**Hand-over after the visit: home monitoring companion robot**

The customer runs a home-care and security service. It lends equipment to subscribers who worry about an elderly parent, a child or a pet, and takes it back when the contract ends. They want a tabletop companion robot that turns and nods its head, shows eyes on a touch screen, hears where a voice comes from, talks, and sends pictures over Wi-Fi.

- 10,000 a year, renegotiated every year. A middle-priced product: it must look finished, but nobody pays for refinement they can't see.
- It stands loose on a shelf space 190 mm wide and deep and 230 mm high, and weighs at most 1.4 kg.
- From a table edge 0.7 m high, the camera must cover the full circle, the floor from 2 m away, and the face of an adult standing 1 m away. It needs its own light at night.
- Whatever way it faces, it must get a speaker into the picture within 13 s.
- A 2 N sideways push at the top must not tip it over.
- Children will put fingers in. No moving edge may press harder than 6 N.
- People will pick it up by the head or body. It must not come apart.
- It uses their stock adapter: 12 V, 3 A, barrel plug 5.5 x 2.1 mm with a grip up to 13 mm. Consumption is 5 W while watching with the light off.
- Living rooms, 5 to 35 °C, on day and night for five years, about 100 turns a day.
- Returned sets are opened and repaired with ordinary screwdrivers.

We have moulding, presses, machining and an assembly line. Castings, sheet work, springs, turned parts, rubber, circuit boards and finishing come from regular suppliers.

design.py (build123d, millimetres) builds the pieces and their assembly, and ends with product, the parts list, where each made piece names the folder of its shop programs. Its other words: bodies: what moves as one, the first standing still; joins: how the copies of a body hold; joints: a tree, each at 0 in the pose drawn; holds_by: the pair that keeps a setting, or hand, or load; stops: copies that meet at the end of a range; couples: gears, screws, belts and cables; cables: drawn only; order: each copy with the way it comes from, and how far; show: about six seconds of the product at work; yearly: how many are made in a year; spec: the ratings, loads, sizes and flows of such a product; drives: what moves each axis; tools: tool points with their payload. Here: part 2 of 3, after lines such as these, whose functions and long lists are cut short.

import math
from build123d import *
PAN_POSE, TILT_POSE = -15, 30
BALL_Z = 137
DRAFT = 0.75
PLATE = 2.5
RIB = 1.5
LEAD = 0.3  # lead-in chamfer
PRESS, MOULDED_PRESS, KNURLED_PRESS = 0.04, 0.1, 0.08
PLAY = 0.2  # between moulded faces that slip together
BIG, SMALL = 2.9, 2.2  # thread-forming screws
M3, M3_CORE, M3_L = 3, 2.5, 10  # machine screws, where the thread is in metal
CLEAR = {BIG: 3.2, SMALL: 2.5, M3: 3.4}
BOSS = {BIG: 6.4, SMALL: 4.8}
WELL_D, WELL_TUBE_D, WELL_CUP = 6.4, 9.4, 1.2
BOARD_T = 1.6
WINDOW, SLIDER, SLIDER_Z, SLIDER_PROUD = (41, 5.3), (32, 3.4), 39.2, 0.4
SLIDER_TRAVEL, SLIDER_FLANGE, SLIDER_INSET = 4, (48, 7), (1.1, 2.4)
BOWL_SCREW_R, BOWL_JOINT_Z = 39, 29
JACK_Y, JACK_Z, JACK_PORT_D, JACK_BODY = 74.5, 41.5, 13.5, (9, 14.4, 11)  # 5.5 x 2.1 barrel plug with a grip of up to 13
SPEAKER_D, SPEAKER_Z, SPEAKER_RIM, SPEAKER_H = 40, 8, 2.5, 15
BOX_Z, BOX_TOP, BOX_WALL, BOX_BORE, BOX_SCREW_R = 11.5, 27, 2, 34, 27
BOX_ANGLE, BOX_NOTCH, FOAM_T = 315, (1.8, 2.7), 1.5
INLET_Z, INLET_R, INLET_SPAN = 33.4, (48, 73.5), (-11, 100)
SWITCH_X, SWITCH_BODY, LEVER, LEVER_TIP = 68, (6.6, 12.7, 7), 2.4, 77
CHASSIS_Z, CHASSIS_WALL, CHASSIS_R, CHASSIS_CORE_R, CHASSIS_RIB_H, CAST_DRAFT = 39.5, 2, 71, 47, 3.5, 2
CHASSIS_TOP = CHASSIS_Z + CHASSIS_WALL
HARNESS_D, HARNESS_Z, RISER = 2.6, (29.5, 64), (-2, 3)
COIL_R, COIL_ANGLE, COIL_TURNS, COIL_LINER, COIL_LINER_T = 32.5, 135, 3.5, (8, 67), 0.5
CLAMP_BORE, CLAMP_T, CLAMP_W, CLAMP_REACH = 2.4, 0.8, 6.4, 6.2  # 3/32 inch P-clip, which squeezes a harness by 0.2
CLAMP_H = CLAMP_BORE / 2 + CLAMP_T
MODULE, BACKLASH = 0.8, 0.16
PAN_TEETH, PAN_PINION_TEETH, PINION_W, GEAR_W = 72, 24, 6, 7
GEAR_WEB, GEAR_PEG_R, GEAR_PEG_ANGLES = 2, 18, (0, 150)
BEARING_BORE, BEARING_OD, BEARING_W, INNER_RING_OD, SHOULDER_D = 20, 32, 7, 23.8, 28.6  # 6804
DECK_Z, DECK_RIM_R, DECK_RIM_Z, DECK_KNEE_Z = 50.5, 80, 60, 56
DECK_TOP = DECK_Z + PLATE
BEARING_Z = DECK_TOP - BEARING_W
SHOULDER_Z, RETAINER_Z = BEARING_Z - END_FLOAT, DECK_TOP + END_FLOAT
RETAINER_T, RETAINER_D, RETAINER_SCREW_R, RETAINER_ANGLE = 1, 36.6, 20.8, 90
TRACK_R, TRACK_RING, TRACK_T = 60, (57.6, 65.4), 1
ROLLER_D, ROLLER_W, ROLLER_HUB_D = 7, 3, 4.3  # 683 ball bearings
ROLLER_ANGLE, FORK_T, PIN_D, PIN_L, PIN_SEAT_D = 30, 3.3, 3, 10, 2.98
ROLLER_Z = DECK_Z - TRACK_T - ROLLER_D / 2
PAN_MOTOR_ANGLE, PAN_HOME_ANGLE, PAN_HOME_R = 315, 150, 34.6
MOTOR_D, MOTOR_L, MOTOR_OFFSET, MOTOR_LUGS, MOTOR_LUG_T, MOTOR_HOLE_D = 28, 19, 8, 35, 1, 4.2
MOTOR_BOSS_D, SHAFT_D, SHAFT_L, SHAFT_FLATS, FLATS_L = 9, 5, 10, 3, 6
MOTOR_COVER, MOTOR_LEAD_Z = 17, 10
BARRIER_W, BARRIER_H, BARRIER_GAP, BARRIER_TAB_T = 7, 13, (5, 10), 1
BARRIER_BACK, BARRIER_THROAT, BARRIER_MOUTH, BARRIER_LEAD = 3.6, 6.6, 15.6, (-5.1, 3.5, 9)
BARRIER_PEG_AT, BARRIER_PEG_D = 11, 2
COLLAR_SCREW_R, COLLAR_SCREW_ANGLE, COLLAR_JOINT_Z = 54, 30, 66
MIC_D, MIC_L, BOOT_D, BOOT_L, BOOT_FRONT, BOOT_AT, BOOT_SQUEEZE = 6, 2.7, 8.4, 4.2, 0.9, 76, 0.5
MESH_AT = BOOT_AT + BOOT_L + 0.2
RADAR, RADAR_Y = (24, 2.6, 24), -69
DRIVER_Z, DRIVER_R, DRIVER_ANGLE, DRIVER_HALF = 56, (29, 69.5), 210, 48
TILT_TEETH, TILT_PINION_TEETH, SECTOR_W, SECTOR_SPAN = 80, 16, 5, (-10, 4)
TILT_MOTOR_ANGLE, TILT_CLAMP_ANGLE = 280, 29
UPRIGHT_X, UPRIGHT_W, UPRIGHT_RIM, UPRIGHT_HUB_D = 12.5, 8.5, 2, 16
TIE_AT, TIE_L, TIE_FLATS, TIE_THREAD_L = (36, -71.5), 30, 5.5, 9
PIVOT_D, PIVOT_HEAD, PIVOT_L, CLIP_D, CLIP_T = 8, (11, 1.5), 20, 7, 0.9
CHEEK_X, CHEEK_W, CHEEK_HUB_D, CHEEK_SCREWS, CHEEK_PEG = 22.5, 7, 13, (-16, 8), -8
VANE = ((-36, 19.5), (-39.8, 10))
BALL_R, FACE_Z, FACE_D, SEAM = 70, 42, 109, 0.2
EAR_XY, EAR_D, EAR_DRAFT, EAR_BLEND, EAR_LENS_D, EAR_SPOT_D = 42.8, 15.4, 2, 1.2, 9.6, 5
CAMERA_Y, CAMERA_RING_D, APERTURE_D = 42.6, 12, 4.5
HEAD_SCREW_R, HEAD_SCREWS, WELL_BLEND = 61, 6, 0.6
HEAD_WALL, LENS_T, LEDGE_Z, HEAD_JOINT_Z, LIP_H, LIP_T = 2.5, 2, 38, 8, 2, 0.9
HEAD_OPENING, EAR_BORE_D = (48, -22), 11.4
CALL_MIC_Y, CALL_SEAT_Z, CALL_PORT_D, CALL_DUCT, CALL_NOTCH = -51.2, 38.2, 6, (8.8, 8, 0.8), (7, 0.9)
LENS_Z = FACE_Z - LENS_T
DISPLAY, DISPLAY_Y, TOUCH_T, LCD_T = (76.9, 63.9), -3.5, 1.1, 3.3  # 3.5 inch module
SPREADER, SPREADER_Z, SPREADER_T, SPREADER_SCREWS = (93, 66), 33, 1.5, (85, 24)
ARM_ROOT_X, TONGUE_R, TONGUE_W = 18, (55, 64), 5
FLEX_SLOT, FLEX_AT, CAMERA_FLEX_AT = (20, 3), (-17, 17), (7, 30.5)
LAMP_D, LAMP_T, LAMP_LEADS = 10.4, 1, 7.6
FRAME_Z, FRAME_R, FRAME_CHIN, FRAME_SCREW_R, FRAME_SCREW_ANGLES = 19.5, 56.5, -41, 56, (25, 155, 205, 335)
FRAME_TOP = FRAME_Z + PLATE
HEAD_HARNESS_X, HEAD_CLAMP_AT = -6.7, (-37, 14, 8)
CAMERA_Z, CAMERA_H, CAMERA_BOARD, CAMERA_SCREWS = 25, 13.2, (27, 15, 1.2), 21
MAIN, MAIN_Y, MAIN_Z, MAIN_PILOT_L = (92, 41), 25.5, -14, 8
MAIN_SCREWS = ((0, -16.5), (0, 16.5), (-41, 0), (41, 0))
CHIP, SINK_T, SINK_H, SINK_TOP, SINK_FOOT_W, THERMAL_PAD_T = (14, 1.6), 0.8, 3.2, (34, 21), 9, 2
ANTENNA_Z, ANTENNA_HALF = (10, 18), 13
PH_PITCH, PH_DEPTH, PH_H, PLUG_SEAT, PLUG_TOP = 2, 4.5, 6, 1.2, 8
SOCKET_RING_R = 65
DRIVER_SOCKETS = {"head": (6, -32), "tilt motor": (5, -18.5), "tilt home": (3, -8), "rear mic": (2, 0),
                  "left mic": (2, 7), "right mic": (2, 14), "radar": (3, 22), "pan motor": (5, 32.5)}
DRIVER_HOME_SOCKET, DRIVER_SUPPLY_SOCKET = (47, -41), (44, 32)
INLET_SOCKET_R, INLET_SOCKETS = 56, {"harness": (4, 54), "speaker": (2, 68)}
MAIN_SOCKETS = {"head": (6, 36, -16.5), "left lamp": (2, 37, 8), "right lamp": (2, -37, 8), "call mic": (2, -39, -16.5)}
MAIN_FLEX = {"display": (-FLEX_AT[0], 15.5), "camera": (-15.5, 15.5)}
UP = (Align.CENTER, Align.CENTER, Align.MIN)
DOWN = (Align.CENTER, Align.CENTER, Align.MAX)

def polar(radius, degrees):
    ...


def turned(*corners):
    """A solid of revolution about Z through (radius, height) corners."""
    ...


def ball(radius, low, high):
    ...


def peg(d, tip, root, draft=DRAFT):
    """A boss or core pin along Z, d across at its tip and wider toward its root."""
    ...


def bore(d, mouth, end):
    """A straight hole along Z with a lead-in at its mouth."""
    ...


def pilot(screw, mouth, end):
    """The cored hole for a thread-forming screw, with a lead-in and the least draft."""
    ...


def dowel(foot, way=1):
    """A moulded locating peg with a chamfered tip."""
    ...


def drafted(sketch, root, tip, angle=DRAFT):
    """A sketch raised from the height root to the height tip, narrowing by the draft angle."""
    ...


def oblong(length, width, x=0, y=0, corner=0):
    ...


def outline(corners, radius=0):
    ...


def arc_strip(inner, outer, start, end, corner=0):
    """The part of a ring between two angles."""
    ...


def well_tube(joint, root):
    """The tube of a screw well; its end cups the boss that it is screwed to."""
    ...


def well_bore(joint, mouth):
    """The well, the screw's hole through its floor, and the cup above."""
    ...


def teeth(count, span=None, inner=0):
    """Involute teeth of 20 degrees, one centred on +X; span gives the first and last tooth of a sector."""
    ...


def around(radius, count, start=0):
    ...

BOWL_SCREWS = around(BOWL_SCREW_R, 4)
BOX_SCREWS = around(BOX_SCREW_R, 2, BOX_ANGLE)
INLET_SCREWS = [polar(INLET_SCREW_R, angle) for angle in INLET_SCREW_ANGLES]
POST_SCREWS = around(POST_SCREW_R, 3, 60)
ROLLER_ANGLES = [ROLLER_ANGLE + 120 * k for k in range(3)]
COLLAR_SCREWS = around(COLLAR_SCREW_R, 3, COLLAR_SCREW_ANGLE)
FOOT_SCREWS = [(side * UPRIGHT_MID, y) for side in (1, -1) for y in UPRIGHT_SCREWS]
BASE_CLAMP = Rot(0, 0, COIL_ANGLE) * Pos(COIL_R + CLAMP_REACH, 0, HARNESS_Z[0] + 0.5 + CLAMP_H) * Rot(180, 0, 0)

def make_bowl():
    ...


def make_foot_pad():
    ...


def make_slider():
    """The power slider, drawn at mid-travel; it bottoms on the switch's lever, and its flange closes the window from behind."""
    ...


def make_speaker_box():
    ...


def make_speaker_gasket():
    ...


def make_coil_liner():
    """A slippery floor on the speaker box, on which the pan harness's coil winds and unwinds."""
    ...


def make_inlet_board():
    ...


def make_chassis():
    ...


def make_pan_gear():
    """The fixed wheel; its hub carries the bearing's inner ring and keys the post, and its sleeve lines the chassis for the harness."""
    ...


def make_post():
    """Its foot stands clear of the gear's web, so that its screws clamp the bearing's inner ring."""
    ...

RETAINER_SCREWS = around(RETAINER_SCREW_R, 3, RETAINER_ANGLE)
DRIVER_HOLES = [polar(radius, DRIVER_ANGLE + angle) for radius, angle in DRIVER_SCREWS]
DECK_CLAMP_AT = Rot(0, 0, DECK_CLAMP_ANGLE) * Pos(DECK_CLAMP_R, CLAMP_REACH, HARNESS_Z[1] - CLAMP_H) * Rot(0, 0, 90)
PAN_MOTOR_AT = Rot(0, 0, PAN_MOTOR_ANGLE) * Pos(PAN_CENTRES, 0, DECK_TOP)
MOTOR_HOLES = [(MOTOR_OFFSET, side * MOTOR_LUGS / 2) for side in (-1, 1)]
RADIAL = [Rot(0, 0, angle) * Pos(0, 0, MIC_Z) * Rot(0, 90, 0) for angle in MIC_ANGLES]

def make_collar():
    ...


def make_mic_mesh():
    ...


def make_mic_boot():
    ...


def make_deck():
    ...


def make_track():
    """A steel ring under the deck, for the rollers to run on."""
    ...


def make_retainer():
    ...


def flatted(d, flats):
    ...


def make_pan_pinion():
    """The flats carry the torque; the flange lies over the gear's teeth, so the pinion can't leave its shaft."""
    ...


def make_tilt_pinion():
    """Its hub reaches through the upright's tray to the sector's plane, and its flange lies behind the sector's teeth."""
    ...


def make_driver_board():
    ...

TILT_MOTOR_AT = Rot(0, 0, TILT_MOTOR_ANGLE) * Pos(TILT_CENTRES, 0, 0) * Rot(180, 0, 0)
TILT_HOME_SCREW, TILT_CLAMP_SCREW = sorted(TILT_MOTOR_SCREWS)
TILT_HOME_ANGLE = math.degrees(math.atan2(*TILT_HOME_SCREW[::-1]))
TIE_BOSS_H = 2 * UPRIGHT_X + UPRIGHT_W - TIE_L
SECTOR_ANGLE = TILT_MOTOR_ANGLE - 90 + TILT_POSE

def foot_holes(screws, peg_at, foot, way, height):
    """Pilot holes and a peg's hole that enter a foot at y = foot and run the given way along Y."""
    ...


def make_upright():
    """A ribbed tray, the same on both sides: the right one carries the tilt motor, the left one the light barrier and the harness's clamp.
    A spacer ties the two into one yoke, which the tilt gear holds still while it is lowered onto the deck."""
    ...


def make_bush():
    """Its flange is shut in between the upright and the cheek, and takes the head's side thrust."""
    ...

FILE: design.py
PIVOT_GROOVE = (CHEEK_X + CHEEK_W - UPRIGHT_X + 0.3, CHEEK_X + CHEEK_W - UPRIGHT_X + 0.35 + CLIP_T)  # for a DIN 6799 clip


def make_pivot():
    """Knurled where it sits in the cheek; z = 0 is under its head."""
    r, (head_d, head), end = PIVOT_D / 2, PIVOT_HEAD, -PIVOT_L
    near, far = (-z for z in PIVOT_GROOVE)
    with BuildPart() as pivot:
        add(turned((0, head), (head_d / 2 - LEAD, head), (head_d / 2, head - LEAD), (head_d / 2, 0), (r, 0), (r, near), (CLIP_D / 2, near),
                   (CLIP_D / 2, far), (r, far), (r, end + LEAD), (r - LEAD, end), (0, end)))
    return pivot.part


def cheek_holes():
    return foot_holes(CHEEK_SCREWS, CHEEK_PEG, FRAME_Z, -1, CHEEK_W / 2)


def cheek(web):
    """What sector and flag share: a web, a hub for the pivot, and a foot on the head frame. X is the head's Y, and Y its Z."""
    first, last = CHEEK_SCREWS
    with BuildPart() as part:
        extrude(web, amount=PLATE, dir=(0, 0, 1))
        add(peg(CHEEK_HUB_D, CHEEK_W, PLATE))
        add(drafted(oblong(last - first, 3.3, x=(first + last) / 2, y=FRAME_Z - 0.6), PLATE, CHEEK_W))
        add(drafted(oblong(RIB + 0.2, FRAME_Z - 6, y=FRAME_Z / 2 + 2), PLATE, CHEEK_W - 1))
        for x in CHEEK_SCREWS:
            add(drafted(oblong(BOSS[BIG], 9.7, x=x, y=FRAME_Z - 3.8), PLATE, CHEEK_W))
        split(bisect_by=Plane.XZ.offset(-FRAME_Z), keep=Keep.TOP)
        add([bore(PIVOT_D - KNURLED_PRESS, 0, CHEEK_W / 2), bore(PIVOT_D - KNURLED_PRESS, CHEEK_W, CHEEK_W / 2)], mode=Mode.SUBTRACT)
        add(cheek_holes(), mode=Mode.SUBTRACT)
    return part.part


def make_sector():
    inner = MODULE * TILT_TEETH / 2 - 3.5
    first, last = (SECTOR_ANGLE + 360 / TILT_TEETH * k for k in SECTOR_SPAN)
    with BuildSketch() as web:
        add(outline([(13, FRAME_Z), (-21, FRAME_Z), polar(inner + 1, first), (-15, -10), polar(inner + 1, last), (5, -8), (9, -2)]))
        add(arc_strip(15, inner + 1, first, last))
    with BuildPart() as sector:
        add(cheek(web.sketch))
        with BuildSketch():
            add(teeth(TILT_TEETH, SECTOR_SPAN, inner), rotation=SECTOR_ANGLE)
        extrude(amount=SECTOR_W, dir=(0, 0, 1))
    return sector.part


def make_flag():
    """The left cheek; its corner is the vane of the tilt's light barrier."""
    with BuildPart() as flag:
        add(cheek(outline([(13, FRAME_Z), *VANE, (-3, -8), (5, -8), (9, -2)])))
    return flag.part


# ---------------------------------------------------------------- head

EARS = [(side * EAR_XY, EAR_XY) for side in (1, -1)]
EAR_R = math.hypot(EAR_XY, EAR_XY)
HEAD_WELLS = around(HEAD_SCREW_R, HEAD_SCREWS)
FRAME_SCREWS = [polar(FRAME_SCREW_R, angle) for angle in FRAME_SCREW_ANGLES]
SPREADER_HOLES = [(x * SPREADER_SCREWS[0] / 2, y * SPREADER_SCREWS[1] / 2) for x in (1, -1) for y in (1, -1)]
CAMERA_HOLES = [(side * CAMERA_SCREWS / 2, CAMERA_Y) for side in (1, -1)]
CHEEK_MID = CHEEK_X + CHEEK_W / 2
CHEEK_HOLES = [(side * CHEEK_MID, y) for side in (1, -1) for y in CHEEK_SCREWS]
MAIN_POSTS = [(x, MAIN_Y + y) for x, y in MAIN_SCREWS]
HEAD_CLAMP_ON = Pos(*HEAD_CLAMP_AT) * Pos(0, -CLAMP_REACH, CLAMP_H) * Rot(0, 0, -90) * Rot(180, 0, 0)
ROOM_R = BALL_R - HEAD_WALL
LIP_R = ROOM_R + LIP_T
RING_FLANGE_D = CAMERA_RING_D + 3


def front_room():
    """The hollow of the front shell and its ears, before bosses."""
    with BuildPart() as room:
        add(ball(ROOM_R, 0, LEDGE_Z))
        with Locations(*EARS):
            add(peg(EAR_BORE_D, LEDGE_Z, 4, 1.5))
        add(turned((0, -1), (LIP_R + 0.6, -1), (LIP_R + 0.5, LIP_H + 0.5), (0, LIP_H + 0.5)))  # clears the lip: the wells' cups locate the shells
    return room.part


def make_front_shell():
    with BuildPart() as room:
        add(front_room())
        for angle in range(0, 360, 360 // HEAD_SCREWS):  # bosses, each tied to the wall by a rib
            add(Rot(0, 0, angle) * drafted(oblong(7, RIB + 0.4, x=HEAD_SCREW_R + 4), LEDGE_Z - 6, HEAD_JOINT_Z + 2.5), mode=Mode.SUBTRACT)
        with Locations(*HEAD_WELLS):
            add(peg(BOSS[BIG], HEAD_JOINT_Z, FACE_Z), mode=Mode.SUBTRACT)
        with Locations(*FRAME_SCREWS):
            add(peg(BOSS[BIG], FRAME_TOP, FACE_Z), mode=Mode.SUBTRACT)
        with Locations((0, CALL_MIC_Y)):
            add(peg(BOOT_D + 2.6, CALL_SEAT_Z - BOOT_L + 0.5, FACE_Z), mode=Mode.SUBTRACT)
    with BuildPart() as shell:
        add(ball(BALL_R, SEAM, FACE_Z), rotation=(0, 0, -90))
        with PolarLocations(EAR_R, 2, 45, 180):
            add(peg(EAR_D, FACE_Z, 3, EAR_DRAFT), rotation=(0, 0, 180))
        fillet(shell.edges().filter_by(GeomType.BSPLINE), EAR_BLEND)
        fillet(shell.faces().sort_by(Axis.Z)[-1].edges(), 0.6)
        add(room.part, mode=Mode.SUBTRACT)
        add(peg(FACE_D + 2 * PLAY, LENS_Z, FACE_Z + 1, 1), mode=Mode.SUBTRACT)
        with BuildSketch(Plane.XY.offset(LEDGE_Z - 0.5)):  # the ledge's windows
            add(oblong(DISPLAY[0] + 0.6, DISPLAY[1] + 0.6, y=DISPLAY_Y, corner=0.5))
            with Locations((0, CAMERA_Y)):
                Circle(RING_FLANGE_D / 2 + 0.2)
        extrude(amount=3, mode=Mode.SUBTRACT)
        with Locations((0, CALL_MIC_Y)):
            add([peg(BOOT_D - 0.3, CALL_SEAT_Z, CALL_SEAT_Z - BOOT_L), peg(CALL_PORT_D, LENS_Z, CALL_SEAT_Z)], mode=Mode.SUBTRACT)
        add(drafted(oblong(*CALL_DUCT[:2], y=(CALL_DUCT[1] - FACE_D) / 2, corner=2), LENS_Z, LENS_Z - CALL_DUCT[2]), mode=Mode.SUBTRACT)
        with Locations(*EARS):
            add(turned((0, LEDGE_Z), (3.6, LEDGE_Z), (3.6, LENS_Z), ((EAR_LENS_D + PLAY) / 2, LENS_Z), ((EAR_LENS_D + PLAY) / 2 + 0.05, FACE_Z), (0, FACE_Z)), mode=Mode.SUBTRACT)
        with Locations(*HEAD_WELLS):
            add(pilot(BIG, HEAD_JOINT_Z, 27), mode=Mode.SUBTRACT)
        with Locations(*FRAME_SCREWS):
            add(pilot(BIG, FRAME_TOP, LEDGE_Z - 2), mode=Mode.SUBTRACT)
    return shell.part


def head_opening():
    """Where the uprights enter the ball; its end, and the front shell's edge, stop the tilt 2 degrees past the range."""
    width, end = HEAD_OPENING
    return drafted(oblong(width, 60, y=end - 30.6, corner=3), LIP_H + 1, -BALL_R - 5, -DRAFT)


def make_rear_shell():
    with BuildPart() as tubes:
        with Locations(*HEAD_WELLS):
            add(well_tube(HEAD_JOINT_Z, -50))
        for angle in range(0, 360, 360 // HEAD_SCREWS):
            add(Rot(0, 0, angle) * drafted(oblong(5, RIB + 0.8, x=HEAD_SCREW_R + 6.5), -28, -0.5))
        add(ball(LIP_R - 0.2, -55, 20), mode=Mode.INTERSECT)
    with BuildPart() as shell:
        add(ball(BALL_R, -BALL_R, 0))
        add(ball(ROOM_R, -ROOM_R, 0), mode=Mode.SUBTRACT)
        add(turned((ROOM_R, 0), (LIP_R + 0.05, 0), (LIP_R, LIP_H - LEAD), (LIP_R - LEAD, LIP_H), (ROOM_R + 0.05, LIP_H)))
        add(tubes.part)
        with Locations(*HEAD_WELLS):
            add(well_bore(HEAD_JOINT_Z, -50), mode=Mode.SUBTRACT)
        fillet([edge for edge in shell.edges(Select.LAST) if abs((edge @ 0.5).length - BALL_R) < 0.01 and edge.geom_type == GeomType.BSPLINE], WELL_BLEND)
        add(head_opening(), mode=Mode.SUBTRACT)
    return shell.part


def make_face_lens():
    with BuildPart() as lens:
        with BuildSketch():
            Circle(FACE_D / 2)
            with Locations((0, CAMERA_Y)):
                Circle(CAMERA_RING_D / 2 + 0.1, mode=Mode.SUBTRACT)
            add(oblong(CALL_NOTCH[0], 2 * CALL_NOTCH[1], y=-FACE_D / 2), mode=Mode.SUBTRACT)  # the call microphone hears through the seam
        extrude(amount=LENS_T)
    return lens.part


def make_camera_ring():
    """Shades the camera from the display's light; its cone clears a field of 58 x 45 degrees."""
    ring, flange = CAMERA_RING_D / 2, RING_FLANGE_D / 2
    with BuildPart() as shade:
        add(turned((APERTURE_D / 2, -1.2), (flange, -1.2), (flange, 0), (ring, 0), (ring, LENS_T - LEAD), (ring - LEAD, LENS_T), (ring - 1, LENS_T), (APERTURE_D / 2, -0.4)))
    return shade.part


def make_ear_lens():
    r = EAR_LENS_D / 2
    with BuildPart() as lens:
        add(turned((0, -1.4), (3.2, -1.4), (3.5, -1.1), (3.5, 0), (r, 0), (r, LENS_T - 0.2), (r - LEAD, LENS_T - 0.2), (EAR_SPOT_D / 2, LENS_T - 0.9), (0, LENS_T - 0.9)))
    return lens.part


def make_frame():
    """Carries the spreader and camera in front, and the cheeks, the harness's clamp and the main board behind."""
    with BuildPart() as frame:
        with BuildSketch(Plane.XY.offset(FRAME_Z)):
            Circle(FRAME_R)
            with Locations(*FRAME_SCREWS):
                Circle(WELL_TUBE_D / 2)
            add(oblong(120, 30, y=FRAME_CHIN - 15), mode=Mode.SUBTRACT)
            for window in (FLEX_AT, CAMERA_FLEX_AT):
                add(oblong(FLEX_SLOT[0], 6, *window, corner=2), mode=Mode.SUBTRACT)
            with Locations(*FRAME_SCREWS, *CHEEK_HOLES):
                Circle(CLEAR[BIG] / 2, mode=Mode.SUBTRACT)
        extrude(amount=PLATE)
        for y in (-24, 1):
            add(drafted(oblong(86, RIB + 0.2, y=y), FRAME_TOP, FRAME_TOP + 6))
        for x in (-32.5, 32.5):
            add(drafted(oblong(RIB + 0.2, 78, x=x), FRAME_TOP, FRAME_TOP + 5))
        with Locations(*FRAME_SCREWS):  # cups on the shell's bosses
            cup = BOSS[BIG] / 2 + PLAY
            add(turned((cup, FRAME_TOP), (WELL_TUBE_D / 2, FRAME_TOP), (WELL_TUBE_D / 2, FRAME_TOP + WELL_CUP), (cup + LEAD, FRAME_TOP + WELL_CUP)))
        with Locations(*SPREADER_HOLES):
            add(peg(BOSS[SMALL], SPREADER_Z, FRAME_TOP))
            add(pilot(SMALL, SPREADER_Z, FRAME_TOP), mode=Mode.SUBTRACT)
        with Locations(*CAMERA_HOLES):
            add(peg(BOSS[SMALL], CAMERA_Z, FRAME_TOP))
            add(pilot(SMALL, CAMERA_Z, FRAME_Z), mode=Mode.SUBTRACT)
        with Locations(*MAIN_POSTS):
            add(peg(BOSS[SMALL] + 1.6, MAIN_Z, FRAME_Z, 1))
            add([peg(3.4, MAIN_Z + MAIN_PILOT_L, FRAME_TOP, 1), pilot(SMALL, MAIN_Z, MAIN_Z + MAIN_PILOT_L)], mode=Mode.SUBTRACT)
        *clamp, clamp_z = HEAD_CLAMP_ON.position
        with Locations(tuple(clamp)):
            add(peg(BOSS[BIG], clamp_z, FRAME_Z))
            add(pilot(BIG, clamp_z, FRAME_TOP), mode=Mode.SUBTRACT)
        with Locations((CHEEK_MID, CHEEK_PEG), (-CHEEK_MID, CHEEK_PEG)):
            add(dowel(FRAME_Z, -1))
    return frame.part


def make_spreader():
    """Backs the display and takes the heat of both lamps, which sit on its tongues."""
    edge, low, high = SPREADER[0] / 2, DISPLAY_Y - SPREADER[1] / 2, DISPLAY_Y + SPREADER[1] / 2
    tongue = [tuple(Vector(TONGUE_R[end], side * TONGUE_W / 2).rotate(Axis.Z, 45))[:2] for end, side in ((0, -1), (1, -1), (1, 1), (0, 1))]
    half = [(edge, low), (edge, high), *tongue, (ARM_ROOT_X, high)]
    with BuildPart() as spreader:
        with BuildSketch() as plate:
            add(outline([*half, *((-x, y) for x, y in half[::-1])]))
            fillet([v for v in plate.vertices() if v.Y > 0], 2)
            fillet(plate.vertices().group_by(Axis.Y)[0], 6)
            add(oblong(*FLEX_SLOT, *FLEX_AT, corner=1.4), mode=Mode.SUBTRACT)
            with Locations(*SPREADER_HOLES):
                Circle(CLEAR[SMALL] / 2, mode=Mode.SUBTRACT)
        extrude(amount=SPREADER_T)
    return spreader.part


def make_display_foam():
    with BuildPart() as foam:
        with BuildSketch():
            RectangleRounded(DISPLAY[0] - 1, DISPLAY[1] - 1, 3)
            RectangleRounded(DISPLAY[0] - 13, DISPLAY[1] - 13, 2, mode=Mode.SUBTRACT)
        extrude(amount=FOAM_T)
    return foam.part


def make_lamp_board():
    with BuildPart() as board:
        Cylinder(LAMP_D / 2, LAMP_T, align=UP)
    return board.part


def make_main_board():
    with BuildPart() as board:
        with BuildSketch() as blank:
            Rectangle(*MAIN)
            chamfer(blank.vertices().group_by(Axis.Y)[-1], 7)
            with Locations(*MAIN_SCREWS):
                Circle(CLEAR[SMALL] / 2, mode=Mode.SUBTRACT)
        extrude(amount=BOARD_T)
    return board.part


SINK_STEP, SINK_END = MAIN_SCREWS[1][1] - 4.4, MAIN_SCREWS[1][1] + 3.4


def make_heat_sink():
    """A hat over the processor, under two of the main board's screws."""
    middle = SINK_T / 2
    with BuildPart() as sink:
        with BuildSketch(Plane.YZ):
            with BuildLine():
                FilletPolyline((-SINK_END, middle), (-SINK_STEP, middle), (-SINK_STEP, SINK_H + middle), (SINK_STEP, SINK_H + middle),
                               (SINK_STEP, middle), (SINK_END, middle), radius=SINK_T + middle)
            trace(line_width=SINK_T)
        extrude(amount=SINK_FOOT_W / 2, both=True)
        with BuildSketch(Plane.XY.offset(SINK_H)):
            RectangleRounded(*SINK_TOP, 2)
        extrude(amount=SINK_T)
        with Locations(*MAIN_SCREWS[:2]):
            Cylinder(CLEAR[SMALL] / 2, SINK_T, align=UP, mode=Mode.SUBTRACT)
    return sink.part


# ---------------------------------------------------------------- bought parts

def make_screw(d, length):
    head, height = {BIG: (5.5, 2.4), SMALL: (4.2, 1.8), M3: (5.6, 2.4)}[d]
    tip, point = (M3_CORE / 2 - 0.1, 0.35) if d == M3 else (d / 10, 0.8 * d)
    with BuildPart() as screw:
        add(turned((0, -length), (tip, -length), (d / 2, point - length), (d / 2, 0), (head / 2, 0), (head / 2, 0.58 * height), (head / 3, height), (0, height)))
        with Locations((0, 0, height)):
            for angle in (0, 90):
                Box(head / 2, d / 5, height / 2, rotation=(0, 0, angle), align=DOWN, mode=Mode.SUBTRACT)
    return screw.part


def make_inner_ring(bore_d, outside, width):
    with BuildPart() as ring:
        with BuildSketch():
            Circle(outside / 2)
            Circle(bore_d / 2, mode=Mode.SUBTRACT)
        extrude(amount=width)
    return ring.part


def make_outer_ring(inner_ring_d, land_d, outside, width):
    shield, land, r = inner_ring_d / 2 + 0.1, land_d / 2, outside / 2
    with BuildPart() as ring:
        add(turned((shield, 0.3), (land, 0.3), (land, 0), (r, 0), (r, width), (land, width), (land, width - 0.3), (shield, width - 0.3)))
    return ring.part


def make_tie():
    with BuildPart() as spacer:
        with BuildSketch():
            RegularPolygon(TIE_FLATS / 2, 6, major_radius=False)
        extrude(amount=TIE_L)
        add([bore(M3, 0, TIE_THREAD_L), bore(M3, TIE_L, TIE_L - TIE_THREAD_L)], mode=Mode.SUBTRACT)
    return spacer.part


def make_pin():
    with BuildPart() as pin:
        Cylinder(PIN_D / 2, PIN_L, align=UP)
        chamfer(pin.edges().filter_by(GeomType.CIRCLE), LEAD)
    return pin.part


def make_clip():
    with BuildPart() as clip:
        with BuildSketch():
            Circle(CLIP_D)
            Circle(CLIP_D / 2, mode=Mode.SUBTRACT)
            add(oblong(CLIP_D, 0.85 * CLIP_D, x=CLIP_D / 2 + 1), mode=Mode.SUBTRACT)
        extrude(amount=CLIP_T)
    return clip.part


def make_stepper():
    """The case; the shaft's axis is Z, and it leaves the mounting face z = 0 downward."""
    with BuildPart() as case:
        with Locations((MOTOR_OFFSET, 0)):
            Cylinder(MOTOR_D / 2, MOTOR_L, align=UP)
        with BuildSketch():
            with Locations((MOTOR_OFFSET, 0)):
                SlotCenterToCenter(MOTOR_LUGS, 7, rotation=90)
            with Locations(*MOTOR_HOLES):
                Circle(MOTOR_HOLE_D / 2, mode=Mode.SUBTRACT)
        extrude(amount=MOTOR_LUG_T)
        with Locations((MOTOR_OFFSET + MOTOR_COVER - 3, 0, 2)):
            Box(6, 14.6, MOTOR_L - 2.5, align=UP)
        Cylinder(MOTOR_BOSS_D / 2, 1.5, align=DOWN)
        with Locations((0, 0, -1.5)):
            Cylinder(SHAFT_D / 2 + 0.03, 8, align=UP, mode=Mode.SUBTRACT)
    return case.part


def make_stepper_shaft():
    with BuildPart() as shaft:
        with Locations((0, 0, FLATS_L - SHAFT_L)):
            Cylinder(SHAFT_D / 2, SHAFT_L - FLATS_L + 6.4, align=UP)
        with BuildSketch(Plane.XY.offset(-SHAFT_L)):
            add(flatted(SHAFT_D, SHAFT_FLATS))
        extrude(amount=FLATS_L)
    return shaft.part


def make_barrier():
    """A slotted light barrier; the origin is its screw hole, and the slot opens toward -X."""
    with BuildPart() as barrier:
        with Locations((-(BARRIER_BACK + BARRIER_MOUTH) / 2, 0)):
            Box(BARRIER_MOUTH - BARRIER_BACK, BARRIER_W, BARRIER_H, align=UP)
        with Locations((-BARRIER_THROAT - 5, 0, BARRIER_GAP[0])):
            Box(10, BARRIER_W, BARRIER_GAP[1] - BARRIER_GAP[0], align=UP, mode=Mode.SUBTRACT)
        with BuildSketch():
            add(oblong(6, BARRIER_W, x=-3))
            Circle(BARRIER_W / 2)
            Circle(CLEAR[BIG] / 2, mode=Mode.SUBTRACT)
        extrude(amount=BARRIER_TAB_T)
        with Locations((-BARRIER_PEG_AT, 0)):
            Cylinder(BARRIER_PEG_D / 2, 1.5, align=DOWN)
    return barrier.part


def make_clamp():
    """A nylon P-clip, shut; the origin is under its screw hole, and the cable runs along Y."""
    with BuildPart() as clamp:
        with BuildSketch(Plane.XZ):
            with Locations((-CLAMP_REACH, CLAMP_H)):
                Circle(CLAMP_H)
            add(oblong(CLAMP_REACH + CLAMP_W / 2, 2 * CLAMP_T, x=(CLAMP_W / 2 - CLAMP_REACH) / 2, y=CLAMP_T))
            with Locations((-CLAMP_REACH, CLAMP_H)):
                Circle(CLAMP_BORE / 2, mode=Mode.SUBTRACT)
        extrude(amount=CLAMP_W / 2, both=True)
        Cylinder(CLEAR[BIG] / 2, 2 * CLAMP_T, align=UP, mode=Mode.SUBTRACT)
    return clamp.part


def make_speaker():
    r, basket = SPEAKER_D / 2, BOX_BORE / 2 - 0.6
    with BuildPart() as speaker:
        add(turned((r, 0), (r, SPEAKER_RIM), (basket, SPEAKER_RIM), (12, 8), (11, 8), (11, SPEAKER_H), (0, SPEAKER_H), (0, 2.5), (5, 4), (basket - 1, 0.8), (basket - 1, 0)))
    return speaker.part


def make_jack():
    """For the adapter's 5.5 x 2.1 barrel plug; the origin is on the board, under its mouth."""
    with BuildPart() as jack:
        Box(*JACK_BODY, align=(Align.CENTER, Align.MAX, Align.MIN))
        with BuildSketch(Plane.XZ):
            with Locations((0, JACK_Z - INLET_Z - BOARD_T)):
                Circle(3.15)
                Circle(1, mode=Mode.SUBTRACT)
        extrude(amount=9.5, mode=Mode.SUBTRACT)
    return jack.part


def make_switch():
    with BuildPart() as body:
        Box(*SWITCH_BODY, align=UP)
        with Locations((1.3, 0, SLIDER_Z - INLET_Z - BOARD_T)):
            Box(4, LEVER + SLIDER_TRAVEL, LEVER + 0.1, mode=Mode.SUBTRACT)
    return body.part


def make_switch_lever():
    with BuildPart() as lever:
        with Locations((-0.65, 0, 0)):
            Box(LEVER_TIP - SWITCH_X + 0.65, LEVER, LEVER, align=(Align.MIN, Align.CENTER, Align.CENTER))
    return lever.part


def socket_width(pins):
    return pins * PH_PITCH + 1.9


def make_socket(pins):
    with BuildPart() as socket:
        Box(socket_width(pins), PH_DEPTH, PH_H, align=UP)
        with Locations((0, 0, PLUG_SEAT)):
            Box(socket_width(pins) - 1.1, PH_DEPTH - 1.1, PH_H, align=UP, mode=Mode.SUBTRACT)
        with Locations((0, PH_DEPTH / 2, PH_H / 2)):  # key slot
            Box(pins * PH_PITCH - 2.6, 2, PH_H, align=UP, mode=Mode.SUBTRACT)
    return socket.part


def make_plug(pins):
    with BuildPart() as plug:
        with Locations((0, 0, PLUG_SEAT)):
            Box(socket_width(pins) - 1.1 + PRESS, PH_DEPTH - 1.1 + PRESS, PLUG_TOP - PLUG_SEAT, align=UP)
        with Locations((0, 0, PLUG_TOP)):
            Box(socket_width(pins) - 0.1, PH_DEPTH - 0.4, 1, align=DOWN)
        with Locations((0, PH_DEPTH / 2 - 0.5, PH_H / 2 + 0.2)):  # key
            Box(pins * PH_PITCH - 2.8, 1, PLUG_TOP - PH_H / 2 - 0.2, align=UP)
    return plug.part


def make_microphone():
    with BuildPart() as capsule:
        Cylinder(MIC_D / 2, MIC_L, align=UP)
    return capsule.part


def make_slab(length, width, height):
    with BuildPart() as slab:
        Box(length, width, height, align=UP)
    return slab.part


def make_camera():
    length, width, thick = CAMERA_BOARD
    with BuildPart() as camera:
        with BuildSketch():
            RectangleRounded(length, width, 2)
            with GridLocations(CAMERA_SCREWS, 0, 2, 1):
                Circle(CLEAR[SMALL] / 2, mode=Mode.SUBTRACT)
        extrude(amount=thick)
        Box(13, 13, 6.5, align=UP)
        Cylinder(5, CAMERA_H, align=UP)
        with Locations((0, 0, CAMERA_H - 2.2)):
            Sphere(3, arc_size1=45, align=None)
    return camera.part


def make_antenna():
    low, high = ANTENNA_Z
    with BuildPart() as foil:
        add(ball(ROOM_R - 0.02, low, high))
        add(ball(ROOM_R - 0.3, low - 1, high + 1), mode=Mode.SUBTRACT)
        extrude(arc_strip(50, BALL_R, 90 - ANTENNA_HALF, 90 + ANTENNA_HALF), amount=high + 1, dir=(0, 0, 1), mode=Mode.INTERSECT)
    return foil.part


# ---------------------------------------------------------------- where everything stands

BASE = Location()
DECK = Rot(0, 0, PAN_POSE)
AXLE = DECK * Pos(0, 0, BALL_Z)
HEAD = AXLE * Rot(90 - TILT_POSE, 0, 0)
FLIP = Rot(180, 0, 0)
SIDEWAYS = Plane.YZ.location
OUTWARD = [Rot(0, 90, 0), Rot(0, -90, 0)]
RIGHT_UPRIGHT = AXLE * Pos(UPRIGHT_X, 0, 0) * SIDEWAYS
LEFT_UPRIGHT = AXLE * Pos(-UPRIGHT_X - UPRIGHT_W, 0, 0) * SIDEWAYS
PAN_MOTOR, TILT_MOTOR = DECK * PAN_MOTOR_AT, RIGHT_UPRIGHT * TILT_MOTOR_AT
PAN_SHAFT = PAN_MOTOR * Rot(0, 0, 180 / PAN_PINION_TEETH)
TILT_SHAFT = TILT_MOTOR * Rot(0, 0, 180 / TILT_PINION_TEETH)
ON_FLATS = Pos(0, 0, FLATS_L - SHAFT_L) * FLIP
PAN_BARRIER = DECK * Rot(0, 0, PAN_HOME_ANGLE) * Pos(PAN_HOME_R, 0, DECK_TOP)
TILT_BARRIER = LEFT_UPRIGHT * Pos(*TILT_HOME_SCREW) * Rot(0, 0, TILT_HOME_ANGLE) * FLIP
TILT_CLAMP = LEFT_UPRIGHT * Pos(*TILT_CLAMP_SCREW, UPRIGHT_W) * Rot(0, 0, TILT_CLAMP_ANGLE)
DECK_CLAMP, HEAD_CLAMP = DECK * DECK_CLAMP_AT, HEAD * HEAD_CLAMP_ON
ROLLERS = [Rot(0, 0, angle) * Pos(TRACK_R, 0, ROLLER_Z) * Rot(0, 90, 0) for angle in ROLLER_ANGLES]
SLIDER_AT = Pos(0, -SLIDER_TRAVEL / 2, 0)
BOOTS = [*(DECK * place * Pos(0, 0, BOOT_AT) for place in RADIAL), HEAD * Pos(0, CALL_MIC_Y, CALL_SEAT_Z - BOOT_L)]
MICROPHONES = [place * Pos(0, 0, BOOT_L - BOOT_FRONT - MIC_L) for place in BOOTS]
LAMPS = [HEAD * Rot(0, 0, angle) * Pos(EAR_R, 0, SPREADER_Z + SPREADER_T) for angle in (45, 135)]
DRIVER_BOARD = DECK * Rot(0, 0, DRIVER_ANGLE) * Pos(0, 0, DRIVER_Z)
MAIN_BOARD = HEAD * Pos(0, MAIN_Y, MAIN_Z) * Rot(0, 180, 0)
LCD_Z = LENS_Z - TOUCH_T - LCD_T


def at(place, x=0, y=0, z=0):
    return (place * Pos(x, y, z)).position


def way(place, x, y, z):
    return [round(v, 6) for v in (at(place, x, y, z) - at(place)).normalized()]


def screws(place, points, z, up=False):
    return [place * Pos(x, y, z) * (FLIP if up else BASE) for x, y in points]


def lying(radius, angle):
    """A side-entry socket on a board, its back at the radius and its mouth toward the pan axis."""
    return Rot(0, 0, angle) * Plane((radius, 0, BOARD_T + PH_DEPTH / 2), x_dir=(0, -1, 0), z_dir=(-1, 0, 0)).location


def standing(radius, angle, turn=90):
    return Rot(0, 0, angle) * Pos(radius, 0, BOARD_T) * Rot(0, 0, turn)


BIG_SCREWS = {
    "box": screws(BASE, BOX_SCREWS, BOX_Z + BOX_WALL),
    "inlet": screws(BASE, INLET_SCREWS, INLET_Z + BOARD_T),
    "collar": screws(DECK, COLLAR_SCREWS, COLLAR_JOINT_Z - PLATE, up=True),
    "feet": screws(DECK, FOOT_SCREWS, DECK_Z, up=True),
    "pan motor": screws(PAN_MOTOR, MOTOR_HOLES, MOTOR_LUG_T),
    "tilt motor": screws(TILT_MOTOR, MOTOR_HOLES, MOTOR_LUG_T),
    "pan home": screws(PAN_BARRIER, [(0, 0)], BARRIER_TAB_T),
    "tilt home": screws(TILT_BARRIER, [(0, 0)], BARRIER_TAB_T),
    "cheeks": screws(HEAD, CHEEK_HOLES, FRAME_TOP),
    "frame": screws(HEAD, FRAME_SCREWS, FRAME_Z, up=True),
    "shell": screws(HEAD, HEAD_WELLS, HEAD_JOINT_Z - PLATE, up=True),
    "deck clamp": screws(DECK_CLAMP, [(0, 0)], 2 * CLAMP_T),
    "tilt clamp": screws(TILT_CLAMP, [(0, 0)], 2 * CLAMP_T),
    "head clamp": screws(HEAD_CLAMP, [(0, 0)], 2 * CLAMP_T),
}
MACHINE_SCREWS = {
    "bowl": screws(BASE, BOWL_SCREWS, BOWL_JOINT_Z - PLATE, up=True),
    "base clamp": screws(BASE_CLAMP, [(0, 0)], 2 * CLAMP_T),
    "left tie": screws(LEFT_UPRIGHT, [TIE_AT], 0, up=True),
    "right tie": screws(RIGHT_UPRIGHT, [TIE_AT], TIE_BOSS_H),
}

SMALL_SCREWS = {
    "retainer": screws(DECK, RETAINER_SCREWS, RETAINER_Z + RETAINER_T),
    "driver": screws(DECK, DRIVER_HOLES, DRIVER_Z + BOARD_T),
    "spreader": screws(HEAD, SPREADER_HOLES, SPREADER_Z + SPREADER_T),
    "camera": screws(HEAD, CAMERA_HOLES, CAMERA_Z + CAMERA_BOARD[2]),
}
LONG_SCREWS = {
    "post": screws(BASE, POST_SCREWS, CHASSIS_Z, up=True),
    "main": [*screws(MAIN_BOARD, MAIN_SCREWS[:2], BOARD_T + SINK_T), *screws(MAIN_BOARD, MAIN_SCREWS[2:], BOARD_T)],
}

# Each connector: its board, pins, place on that board, and whether it is entered from the side
BOARDS = {"Inlet board-1": Pos(0, 0, INLET_Z), "Driver board-1": DRIVER_BOARD, "Main board-1": MAIN_BOARD}
CONNECTORS = {
    **{f"inlet {name}": ("Inlet board-1", pins, lying(INLET_SOCKET_R, angle), True) for name, (pins, angle) in INLET_SOCKETS.items()},
    "driver supply": ("Driver board-1", 4, Pos(0, DRIVER_SUPPLY_SOCKET[1]) * lying(DRIVER_SUPPLY_SOCKET[0], 0), True),
    "driver pan home": ("Driver board-1", 3, standing(*DRIVER_HOME_SOCKET, 0), False),
    **{f"driver {name}": ("Driver board-1", pins, standing(SOCKET_RING_R, angle), False) for name, (pins, angle) in DRIVER_SOCKETS.items()},
    **{f"main {name}": ("Main board-1", pins, Pos(x, y, BOARD_T), False) for name, (pins, x, y) in MAIN_SOCKETS.items()},
}
SEATS = {name: BOARDS[board] * place for name, (board, _, place, _) in CONNECTORS.items()}
SOCKET_KIND = {name: f"{'Side socket' if side else 'Socket'} {pins}P" for name, (_, pins, _, side) in CONNECTORS.items()}
PLUG_KIND = {name: f"Plug {pins}P" for name, (_, pins, _, _) in CONNECTORS.items()}


def seats(kind):
    return [place for name, place in SEATS.items() if kind in (SOCKET_KIND[name], PLUG_KIND[name])]


if __name__ == "__main__":
    big_screw, small_screw, long_screw, machine_screw = make_screw(BIG, 9.5), make_screw(SMALL, 6.5), make_screw(SMALL, 9.5), make_screw(M3, M3_L)
    roller, roller_ring = make_outer_ring(ROLLER_HUB_D, ROLLER_D - 1, ROLLER_D, ROLLER_W), make_inner_ring(PIN_D, ROLLER_HUB_D, ROLLER_W)
    foot_pad, pin, mic_mesh, mic_boot, microphone = make_foot_pad(), make_pin(), make_mic_mesh(), make_mic_boot(), make_microphone()
    stepper, stepper_shaft, barrier, upright = make_stepper(), make_stepper_shaft(), make_barrier(), make_upright()
    bush, pivot, clip, clamp, ear_lens, lamp_board = make_bush(), make_pivot(), make_clip(), make_clamp(), make_ear_lens(), make_lamp_board()
    socket, plug = ({pins: make(pins) for pins in range(2, 7)} for make in (make_socket, make_plug))
    assembly = Compound(children=[
        BASE * make_bowl(),  # Bowl-1
        *[Rot(0, 0, 90 * k) * foot_pad for k in range(4)],  # Foot pad
        SLIDER_AT * make_slider(),  # Slider-1
        Pos(0, 0, SPEAKER_Z) * make_speaker(),  # Speaker-1
        Pos(0, 0, SPEAKER_Z + SPEAKER_RIM) * make_speaker_gasket(),  # Speaker gasket-1
        Rot(0, 0, BOX_ANGLE) * make_speaker_box(),  # Speaker box-1
        Pos(0, 0, BOX_TOP) * make_coil_liner(),  # Coil liner-1
        Pos(0, 0, INLET_Z) * make_inlet_board(),  # Inlet board-1
        Pos(0, JACK_Y, INLET_Z + BOARD_T) * make_jack(),  # Power socket-1
        Pos(SWITCH_X, 0, INLET_Z + BOARD_T) * make_switch(),  # Switch-1
        SLIDER_AT * Pos(SWITCH_X, 0, SLIDER_Z) * make_switch_lever(),  # Switch lever-1
        BASE * make_chassis(),  # Chassis-1
        *[place * Pos(0, 0, -ROLLER_W / 2) * roller for place in ROLLERS],  # Roller
        *[place * Pos(0, 0, -ROLLER_W / 2) * roller_ring for place in ROLLERS],  # Roller inner ring
        *[place * Pos(0, 0, -PIN_L / 2) * pin for place in ROLLERS],  # Roller pin
        Pos(0, 0, CHASSIS_TOP) * make_pan_gear(),  # Pan gear-1
        BASE * make_post(),  # Post-1
        Pos(0, 0, BEARING_Z) * make_inner_ring(BEARING_BORE, INNER_RING_OD, BEARING_W),  # Bearing inner ring-1
        Pos(0, 0, BEARING_Z) * make_outer_ring(INNER_RING_OD, SHOULDER_D - 0.4, BEARING_OD, BEARING_W),  # Bearing outer ring-1
        DECK * make_deck(),  # Deck-1
        DECK * Pos(0, 0, DECK_Z - TRACK_T) * make_track(),  # Track ring-1
        DECK * Pos(0, 0, RETAINER_Z) * make_retainer(),  # Bearing retainer-1
        *[place * stepper for place in (PAN_MOTOR, TILT_MOTOR)],  # Stepper
        *[place * stepper_shaft for place in (PAN_SHAFT, TILT_SHAFT)],  # Stepper shaft
        PAN_SHAFT * ON_FLATS * make_pan_pinion(),  # Pan pinion-1
        TILT_SHAFT * ON_FLATS * make_tilt_pinion(),  # Tilt pinion-1
        *[place * barrier for place in (PAN_BARRIER, TILT_BARRIER)],  # Light barrier
        DRIVER_BOARD * make_driver_board(),  # Driver board-1
        DECK * Pos(0, RADAR_Y, DECK_TOP) * make_slab(*RADAR),  # Motion sensor-1
        DECK * make_collar(),  # Collar-1
        *[DECK * place * Pos(0, 0, MESH_AT) * mic_mesh for place in RADIAL],  # Microphone mesh
        *[place * mic_boot for place in BOOTS],  # Microphone boot
        *[place * microphone for place in MICROPHONES],  # Microphone
        *[place * upright for place in (RIGHT_UPRIGHT, LEFT_UPRIGHT)],  # Upright
        LEFT_UPRIGHT * Pos(*TIE_AT, TIE_BOSS_H) * make_tie(),  # Upright tie-1
        *[AXLE * side * Pos(0, 0, UPRIGHT_X + UPRIGHT_W) * bush for side in OUTWARD],  # Bush
        *[HEAD * side * Pos(0, 0, CHEEK_X + CHEEK_W) * pivot for side in OUTWARD],  # Pivot
        *[HEAD * side * Pos(0, 0, CHEEK_X + CHEEK_W - PIVOT_GROOVE[1] + 0.02) * Rot(0, 0, -90) * clip for side in OUTWARD],  # Clip
        HEAD * Pos(CHEEK_X, 0, 0) * SIDEWAYS * make_sector(),  # Tilt sector-1
        HEAD * Pos(-CHEEK_X - CHEEK_W, 0, 0) * SIDEWAYS * make_flag(),  # Tilt flag-1
        HEAD * make_frame(),  # Head frame-1
        HEAD * make_front_shell(),  # Front shell-1
        HEAD * make_rear_shell(),  # Rear shell-1
        HEAD * Pos(0, 0, LENS_Z) * make_face_lens(),  # Face lens-1
        HEAD * Pos(0, CAMERA_Y, LENS_Z) * make_camera_ring(),  # Camera ring-1
        HEAD * Pos(0, CAMERA_Y, CAMERA_Z) * make_camera(),  # Camera-1
        *[HEAD * Pos(*ear, LENS_Z) * ear_lens for ear in EARS],  # Ear lens
        *[place * lamp_board for place in LAMPS],  # Lamp board
        HEAD * Pos(0, DISPLAY_Y, LENS_Z - TOUCH_T) * make_slab(*DISPLAY, TOUCH_T),  # Touch panel-1
        HEAD * Pos(0, DISPLAY_Y, LCD_Z) * make_slab(*DISPLAY, LCD_T),  # Display-1
        HEAD * Pos(0, DISPLAY_Y, SPREADER_Z + SPREADER_T) * make_display_foam(),  # Display foam-1
        HEAD * Pos(0, 0, SPREADER_Z) * make_spreader(),  # Lamp spreader-1
        MAIN_BOARD * make_main_board(),  # Main board-1
        MAIN_BOARD * Pos(0, 0, BOARD_T) * make_slab(CHIP[0], *CHIP),  # Processor-1
        MAIN_BOARD * Pos(0, 0, BOARD_T + CHIP[1]) * make_slab(CHIP[0], CHIP[0], THERMAL_PAD_T),  # Thermal pad-1
        MAIN_BOARD * Pos(0, 0, BOARD_T) * make_heat_sink(),  # Heat sink-1
        HEAD * make_antenna(),  # Antenna-1
        *[place * clamp for place in (BASE_CLAMP, TILT_CLAMP, DECK_CLAMP, HEAD_CLAMP)],  # Cable clamp
        *[place * socket[2] for place in seats("Socket 2P")],  # Socket 2P
        *[place * socket[3] for place in seats("Socket 3P")],  # Socket 3P
        *[place * socket[5] for place in seats("Socket 5P")],  # Socket 5P
        *[place * socket[6] for place in seats("Socket 6P")],  # Socket 6P
        *[place * socket[2] for place in seats("Side socket 2P")],  # Side socket 2P
        *[place * socket[4] for place in seats("Side socket 4P")],  # Side socket 4P
        *[place * plug[2] for place in seats("Plug 2P")],  # Plug 2P
        *[place * plug[3] for place in seats("Plug 3P")],  # Plug 3P
        *[place * plug[4] for place in seats("Plug 4P")],  # Plug 4P
        *[place * plug[5] for place in seats("Plug 5P")],  # Plug 5P
        *[place * plug[6] for place in seats("Plug 6P")],  # Plug 6P
        *[place * big_screw for places in BIG_SCREWS.values() for place in places],  # Screw
        *[place * small_screw for places in SMALL_SCREWS.values() for place in places],  # Small screw
        *[place * long_screw for places in LONG_SCREWS.values() for place in places],  # Long screw
        *[place * machine_screw for places in MACHINE_SCREWS.values() for place in places],  # Machine screw
    ])


# ---------------------------------------------------------------- names, cables and order

def copies(piece, last, first=1):
    return [f"{piece}-{k}" for k in range(first, last + 1)]


def by_use(piece, uses):
    """The names of the screws of each use."""
    names = iter(copies(piece, sum(map(len, uses.values()))))
    return {use: [next(names) for _ in places] for use, places in uses.items()}


def by_kind(kinds):
    """The name of each connector's socket or plug."""
    return {name: f"{kind}-{list(kinds.values())[:k + 1].count(kind)}" for k, (name, kind) in enumerate(kinds.items())}


SCREW = {**by_use("Screw", BIG_SCREWS), **by_use("Small screw", SMALL_SCREWS), **by_use("Long screw", LONG_SCREWS), **by_use("Machine screw", MACHINE_SCREWS)}
SOCKET, PLUG = by_kind(SOCKET_KIND), by_kind(PLUG_KIND)


def fitted(*uses):
    return [name for use in uses for name in SCREW[use]]


def on_board(names, board):
    return [copy for name, copy in names.items() if name.startswith(board)]


def run(body, place, *corners):
    return [(body, at(place, *corner)) for corner in corners]


def plugged(body, connector, straight):
    """The last two corners of a lead: the straight before its plug, and the plug."""
    return run(body, SEATS[connector], (0, 0, PLUG_TOP + straight), (0, 0, PLUG_TOP))


def bend_radius(d):
    return max(3.15 * d, 1.5)


def dressed(d, corners):
    """Points and headings along straight runs, bent at each corner on a radius of over three diameters."""
    ways = [(b - a).normalized() for (_, a), (_, b) in zip(corners, corners[1:])]
    through = [(*corners[0], ways[0])]
    for (body, corner), come, go in zip(corners[1:], ways, ways[1:]):
        reach = bend_radius(d) * math.tan(math.radians(come.get_angle(go)) / 2)
        through += [(body, corner - come * reach, come), (body, corner + go * reach, go)]
    return [*through, (*corners[-1], ways[-1])]


def laid(d, finish, through):
    return {"d": d, "finish": finish, "through": [[body, [round(v, 2) for v in point], [round(v, 3) for v in heading]] for body, point, heading in through]}


def cable(d, finish, corners):
    return laid(d, finish, dressed(d, corners))


def pan_harness():
    """Between its two clamps lie 0.6 m: a flat coil that winds and unwinds like a clock spring, and the riser through the post."""
    (low, high), (x, y), bend = HARNESS_Z, RISER, bend_radius(HARNESS_D) + 0.2
    eye = Vector(x + bend, y - bend, low)  # the centre of the bend from the coil to the riser
    inner, steps = math.hypot(eye.X, eye.Y) + bend, round(8 * COIL_TURNS)
    spiral = [("base", Vector(*polar(COIL_R + (inner - COIL_R) * k / steps, angle), low), Vector(*polar(1, angle + 91.5)))
              for k in range(1, steps + 1) for angle in [COIL_ANGLE + 45 * k]]
    lead_in = [*plugged("base", "inlet harness", 3.5)[::-1], *run("base", BASE, (*polar(COIL_R + 0.5, 59), 33), (*polar(COIL_R, 90), 30.5), (*polar(COIL_R + 0.5, 112), 30)),
               *clamped("base", BASE_CLAMP, 5.5, -CLAMP_W / 2)]
    riser = [*run("base", BASE, (eye.X, y, low), (x, y, low), (x, y, CHASSIS_TOP + GEAR_WEB)), *run("collar", DECK, (0, 0, high)),
             *clamped("collar", DECK_CLAMP, -7.2), *plugged("collar", "driver supply", 3.5)]
    return laid(HARNESS_D, "black rubber", [*dressed(HARNESS_D, lead_in), *spiral, ("base", eye + Vector(*polar(bend, 20)), Vector(*polar(1, 110))), *dressed(HARNESS_D, riser)])


def clamped(body, place, *along):
    return run(body, place, *((-CLAMP_REACH, y, CLAMP_H) for y in along))


def motor_lead(place, straight):
    cover = MOTOR_OFFSET + MOTOR_COVER
    return run("collar", place, (cover, 0, MOTOR_LEAD_Z), (cover + straight, 0, MOTOR_LEAD_Z))


def motor_wires(place, connector, corners):
    """A stepper's four wires: in a row at the motor and at the plug, and bundled between. The plug has five ways, so that it fits no supply's socket; the first is empty."""
    points = [point for _, point in corners]
    ways = [(b - a).normalized() for a, b in zip(points, points[1:])]
    across, wires = Vector(way(place, 0, 1, 0)), [[] for _ in MOTOR_WIRES]
    for n, point in enumerate(points):
        heading = (ways[max(n - 1, 0)] + ways[min(n, len(ways) - 1)]).normalized()
        across = (across - heading * across.dot(heading)).normalized()
        for k, wire in enumerate(wires):
            if n < 2:
                aside = Vector(way(place, 0, 1, 0)) * (k - 1.5)
            elif n < len(points) - 2:
                aside = across.rotate(Axis((0, 0, 0), heading), 90 * k) * 0.7
            else:
                aside = Vector(way(SEATS[connector], *RIGHT)) * (k - 1) * PH_PITCH
            wire.append(("collar", point + aside))
    return [cable(0.9, f"{colour} plastic", wire) for colour, wire in zip(MOTOR_WIRES, wires)]


def barrier_lead(place, side):
    x, y, z = BARRIER_LEAD
    return run("collar", place, (x, side * y, z), (x, side * (y + 4), z))


def mic_lead(body, k, straight):
    return run(body, MICROPHONES[k], (0, 0, 0), (0, 0, -straight))


def lamp_wire(k, side, connector):
    """Red runs from the anode to pin 1, which lies on the plug's -X side; black from the cathode to pin 2."""
    return cable(0.9, "red plastic" if side > 0 else "black plastic", [
        *run("head", LAMPS[k], (0, side * LAMP_LEADS / 2, 0), (0, side * LAMP_LEADS / 2, -20), (1.3, side * 0.5, -42), (1.3, side * 0.5, -54)),
        *run("head", SEATS[connector], (-side, 0, PLUG_TOP + 7), (-side, 0, PLUG_TOP))])


def flex(connector, corners):
    x, y = MAIN_FLEX[connector]
    edge = MAIN[1] / 2 + 2.5
    return cable(0.3, "#c8781e plastic", [*run("head", HEAD, *corners), *run("head", MAIN_BOARD, (x, edge, -5), (x, edge, BOARD_T + 1), (x, y + 4.6, BOARD_T + 1))])


def put(names, place, toward, travel):
    return {"put": [names] if isinstance(names, str) else names, "from": way(place, *toward), "travel": travel}


def plug_in(*connectors):
    return [put(PLUG[name], SEATS[name], ABOVE, 7) for name in connectors]


ABOVE, BELOW, RIGHT, LEFT = (0, 0, 1), (0, 0, -1), (1, 0, 0), (-1, 0, 0)
PAN_RATIO, TILT_RATIO = PAN_TEETH / PAN_PINION_TEETH, TILT_TEETH / TILT_PINION_TEETH
TILT_AXIS = way(DECK, *LEFT)
WHITE = {"material": "ABS", "finish": "white plastic"}
NYLON = {"material": "PA6-GF30", "finish": "black plastic"}
ACETAL = {"material": "acetal (POM)", "finish": "#e8e4d8 plastic"}
STEEL = {"material": "galvanised steel DX51D", "finish": "zinc steel"}
BOARD = {"material": "FR4", "finish": "green plastic"}
STEPPER = "bipolar geared stepper motor 28BYJ-48, 12 V 2.9 W, 100 ohm, 32:1, 0.02 Nm at 15 rpm, with a PH lead"
MOTOR_WIRES = ("#e07820", "#e890b0", "#e0c020", "#2a62c8")  # on pins 2 to 5: orange and pink end one winding, yellow and blue the other
SWITCH = "side-lever slide switch, 4 mm travel, 30 V 3 A"

product = {
    "name": "Home monitoring companion robot",
    "yearly": 10000,
    "pieces": {
        "Bowl": {"folder": "bowl", **WHITE},
        "Foot pad": {"folder": "foot_pad", "material": "rubber EPDM", "finish": "dark grey rubber"},
        "Slider": {"folder": "slider", **WHITE},
        "Speaker gasket": {"folder": "speaker_gasket", "material": "foam", "finish": "black foam"},
        "Speaker box": {"folder": "speaker_box", "material": "ABS", "finish": "black plastic"},
        "Coil liner": {"folder": "coil_liner", "material": "PET", "finish": "white plastic"},
        "Inlet board": {"folder": "inlet_board", **BOARD},
        "Chassis": {"folder": "chassis", "material": "zinc", "finish": "zinc"},
        "Pan gear": {"folder": "pan_gear", **ACETAL},
        "Post": {"folder": "post", **NYLON},
        "Deck": {"folder": "deck", "material": "PC-ABS", "finish": "light grey plastic"},
        "Track ring": {"folder": "track_ring", **STEEL},
        "Bearing retainer": {"folder": "bearing_retainer", **STEEL},
        "Pan pinion": {"folder": "pan_pinion", "material": "PA6", "finish": "#d8c890 plastic"},
        "Tilt pinion": {"folder": "tilt_pinion", "material": "PA6", "finish": "#d8c890 plastic"},
        "Driver board": {"folder": "driver_board", **BOARD},
        "Collar": {"folder": "collar", **WHITE},
        "Microphone mesh": {"folder": "microphone_mesh", "material": "felt", "finish": "black felt"},
        "Microphone boot": {"folder": "microphone_boot", "material": "silicone", "finish": "black rubber"},
        "Upright": {"folder": "upright", **NYLON},
        "Bush": {"folder": "bush", **ACETAL},
        "Pivot": {"folder": "pivot", "material": "stainless steel 304", "finish": "stainless steel"},
        "Tilt sector": {"folder": "tilt_sector", **ACETAL},
        "Tilt flag": {"folder": "tilt_flag", "material": "acetal (POM)", "finish": "black plastic"},
        "Head frame": {"folder": "head_frame", "material": "PC-ABS", "finish": "dark grey plastic"},
        "Front shell": {"folder": "front_shell", **WHITE},
        "Rear shell": {"folder": "rear_shell", **WHITE},
        "Face lens": {"folder": "face_lens", "material": "PC", "finish": "black plastic"},  # smoked, so that the lit display shows through it
        "Camera ring": {"folder": "camera_ring", "material": "ABS", "finish": "#26282a plastic"},
        "Ear lens": {"folder": "ear_lens", "material": "PC", "finish": "#e4e8ea plastic"},  # a frosted clear grade
        "Lamp board": {"folder": "lamp_board", "material": "FR4", "finish": "white plastic"},
        "Display foam": {"folder": "display_foam", "material": "foam", "finish": "black foam"},
        "Lamp spreader": {"folder": "lamp_spreader", "material": "aluminium 5052-H32", "finish": "black anodised aluminium"},
        "Main board": {"folder": "main_board", **BOARD},
        "Heat sink": {"folder": "heat_sink", "material": "aluminium 5052-H32", "finish": "black anodised aluminium"},
        "Speaker": {"bought": "speaker 40 mm 8 ohm 2 W", "material": "steel", "finish": "zinc steel", "grams": 32},
        "Power socket": {"bought": "DC power socket PJ-102AH for a 5.5 x 2.1 plug, 24 V 5 A", "material": "PA6", "finish": "black plastic", "grams": 1.5},
        "Switch": {"bought": SWITCH, "material": "steel", "finish": "zinc steel", "grams": 1.5},
        "Switch lever": {"bought": SWITCH, "material": "PA6", "finish": "black plastic", "grams": 0.1},
        "Roller": {"bought": "BEARING 683"},
        "Roller inner ring": {"bought": "BEARING 683"},
        "Roller pin": {"bought": "ISO2338 3x10"},
        "Bearing inner ring": {"bought": "BEARING 6804"},
        "Bearing outer ring": {"bought": "BEARING 6804"},
        "Stepper": {"bought": STEPPER, "material": "steel", "finish": "zinc steel", "grams": 35},
        "Stepper shaft": {"bought": STEPPER, "material": "brass", "finish": "brass", "grams": 2.5},
        "Light barrier": {"bought": "slotted optical sensor 3.3 V, 5 mm gap, with lead", "material": "PC", "finish": "black plastic", "grams": 2},
        "Motion sensor": {"bought": "microwave Doppler sensor module 24 GHz 3.3 V 0.2 W", "material": "FR4", "finish": "#1c4f9c plastic", "grams": 4},
        "Microphone": {"bought": "electret microphone capsule 6 x 2.7 with lead", "material": "aluminium", "finish": "aluminium", "grams": 0.3},
        "Clip": {"bought": "DIN6799 7"},
        "Upright tie": {"bought": "hexagonal spacer M3 x 30, tapped at both ends", "material": "brass", "finish": "brass", "grams": 5.5,
                        "threads": [{"male": False, "d": M3, "pitch": 0.5, "from": [0, 0, end], "to": [0, 0, abs(end - TIE_THREAD_L)]} for end in (0, TIE_L)]},
        "Cable clamp": {"bought": "nylon P-clip 3/32 inch", "material": "PA6", "finish": "#f0ead8 plastic", "grams": 0.2},
        "Camera": {"bought": "camera module 2 MP, 58 x 45 degrees, 3.3 V 0.3 W", "material": "PC", "finish": "#4a4e54 plastic", "grams": 6},
        "Touch panel": {"bought": "capacitive touch panel 3.5 inch", "material": "glass", "finish": "clear", "grams": 13},
        "Display": {"bought": "TFT LCD module 3.5 inch 640 x 480, 3.3 V 0.5 W", "material": "steel", "finish": "stainless steel", "grams": 34},
        "Processor": {"bought": "video processor with 64 MB memory, LQFP-128, 1 W", "material": "epoxy", "finish": "black plastic", "grams": 0.7},
        "Thermal pad": {"bought": "thermal pad 14 x 14 x 2, 3 W/mK", "material": "silicone", "finish": "#7fa8d0 rubber", "grams": 1},
        "Antenna": {"bought": "2.4 GHz adhesive foil antenna with coaxial lead", "material": "PET", "finish": "black plastic", "grams": 0.6},
        **{kind: {"bought": f"JST {'S' if side else 'B'}{pins}B-PH-K socket 2 A", "material": "PA6", "finish": "#f0ead8 plastic", "grams": 0.1 * pins}
           for kind, (_, pins, _, side) in zip(SOCKET_KIND.values(), CONNECTORS.values())},
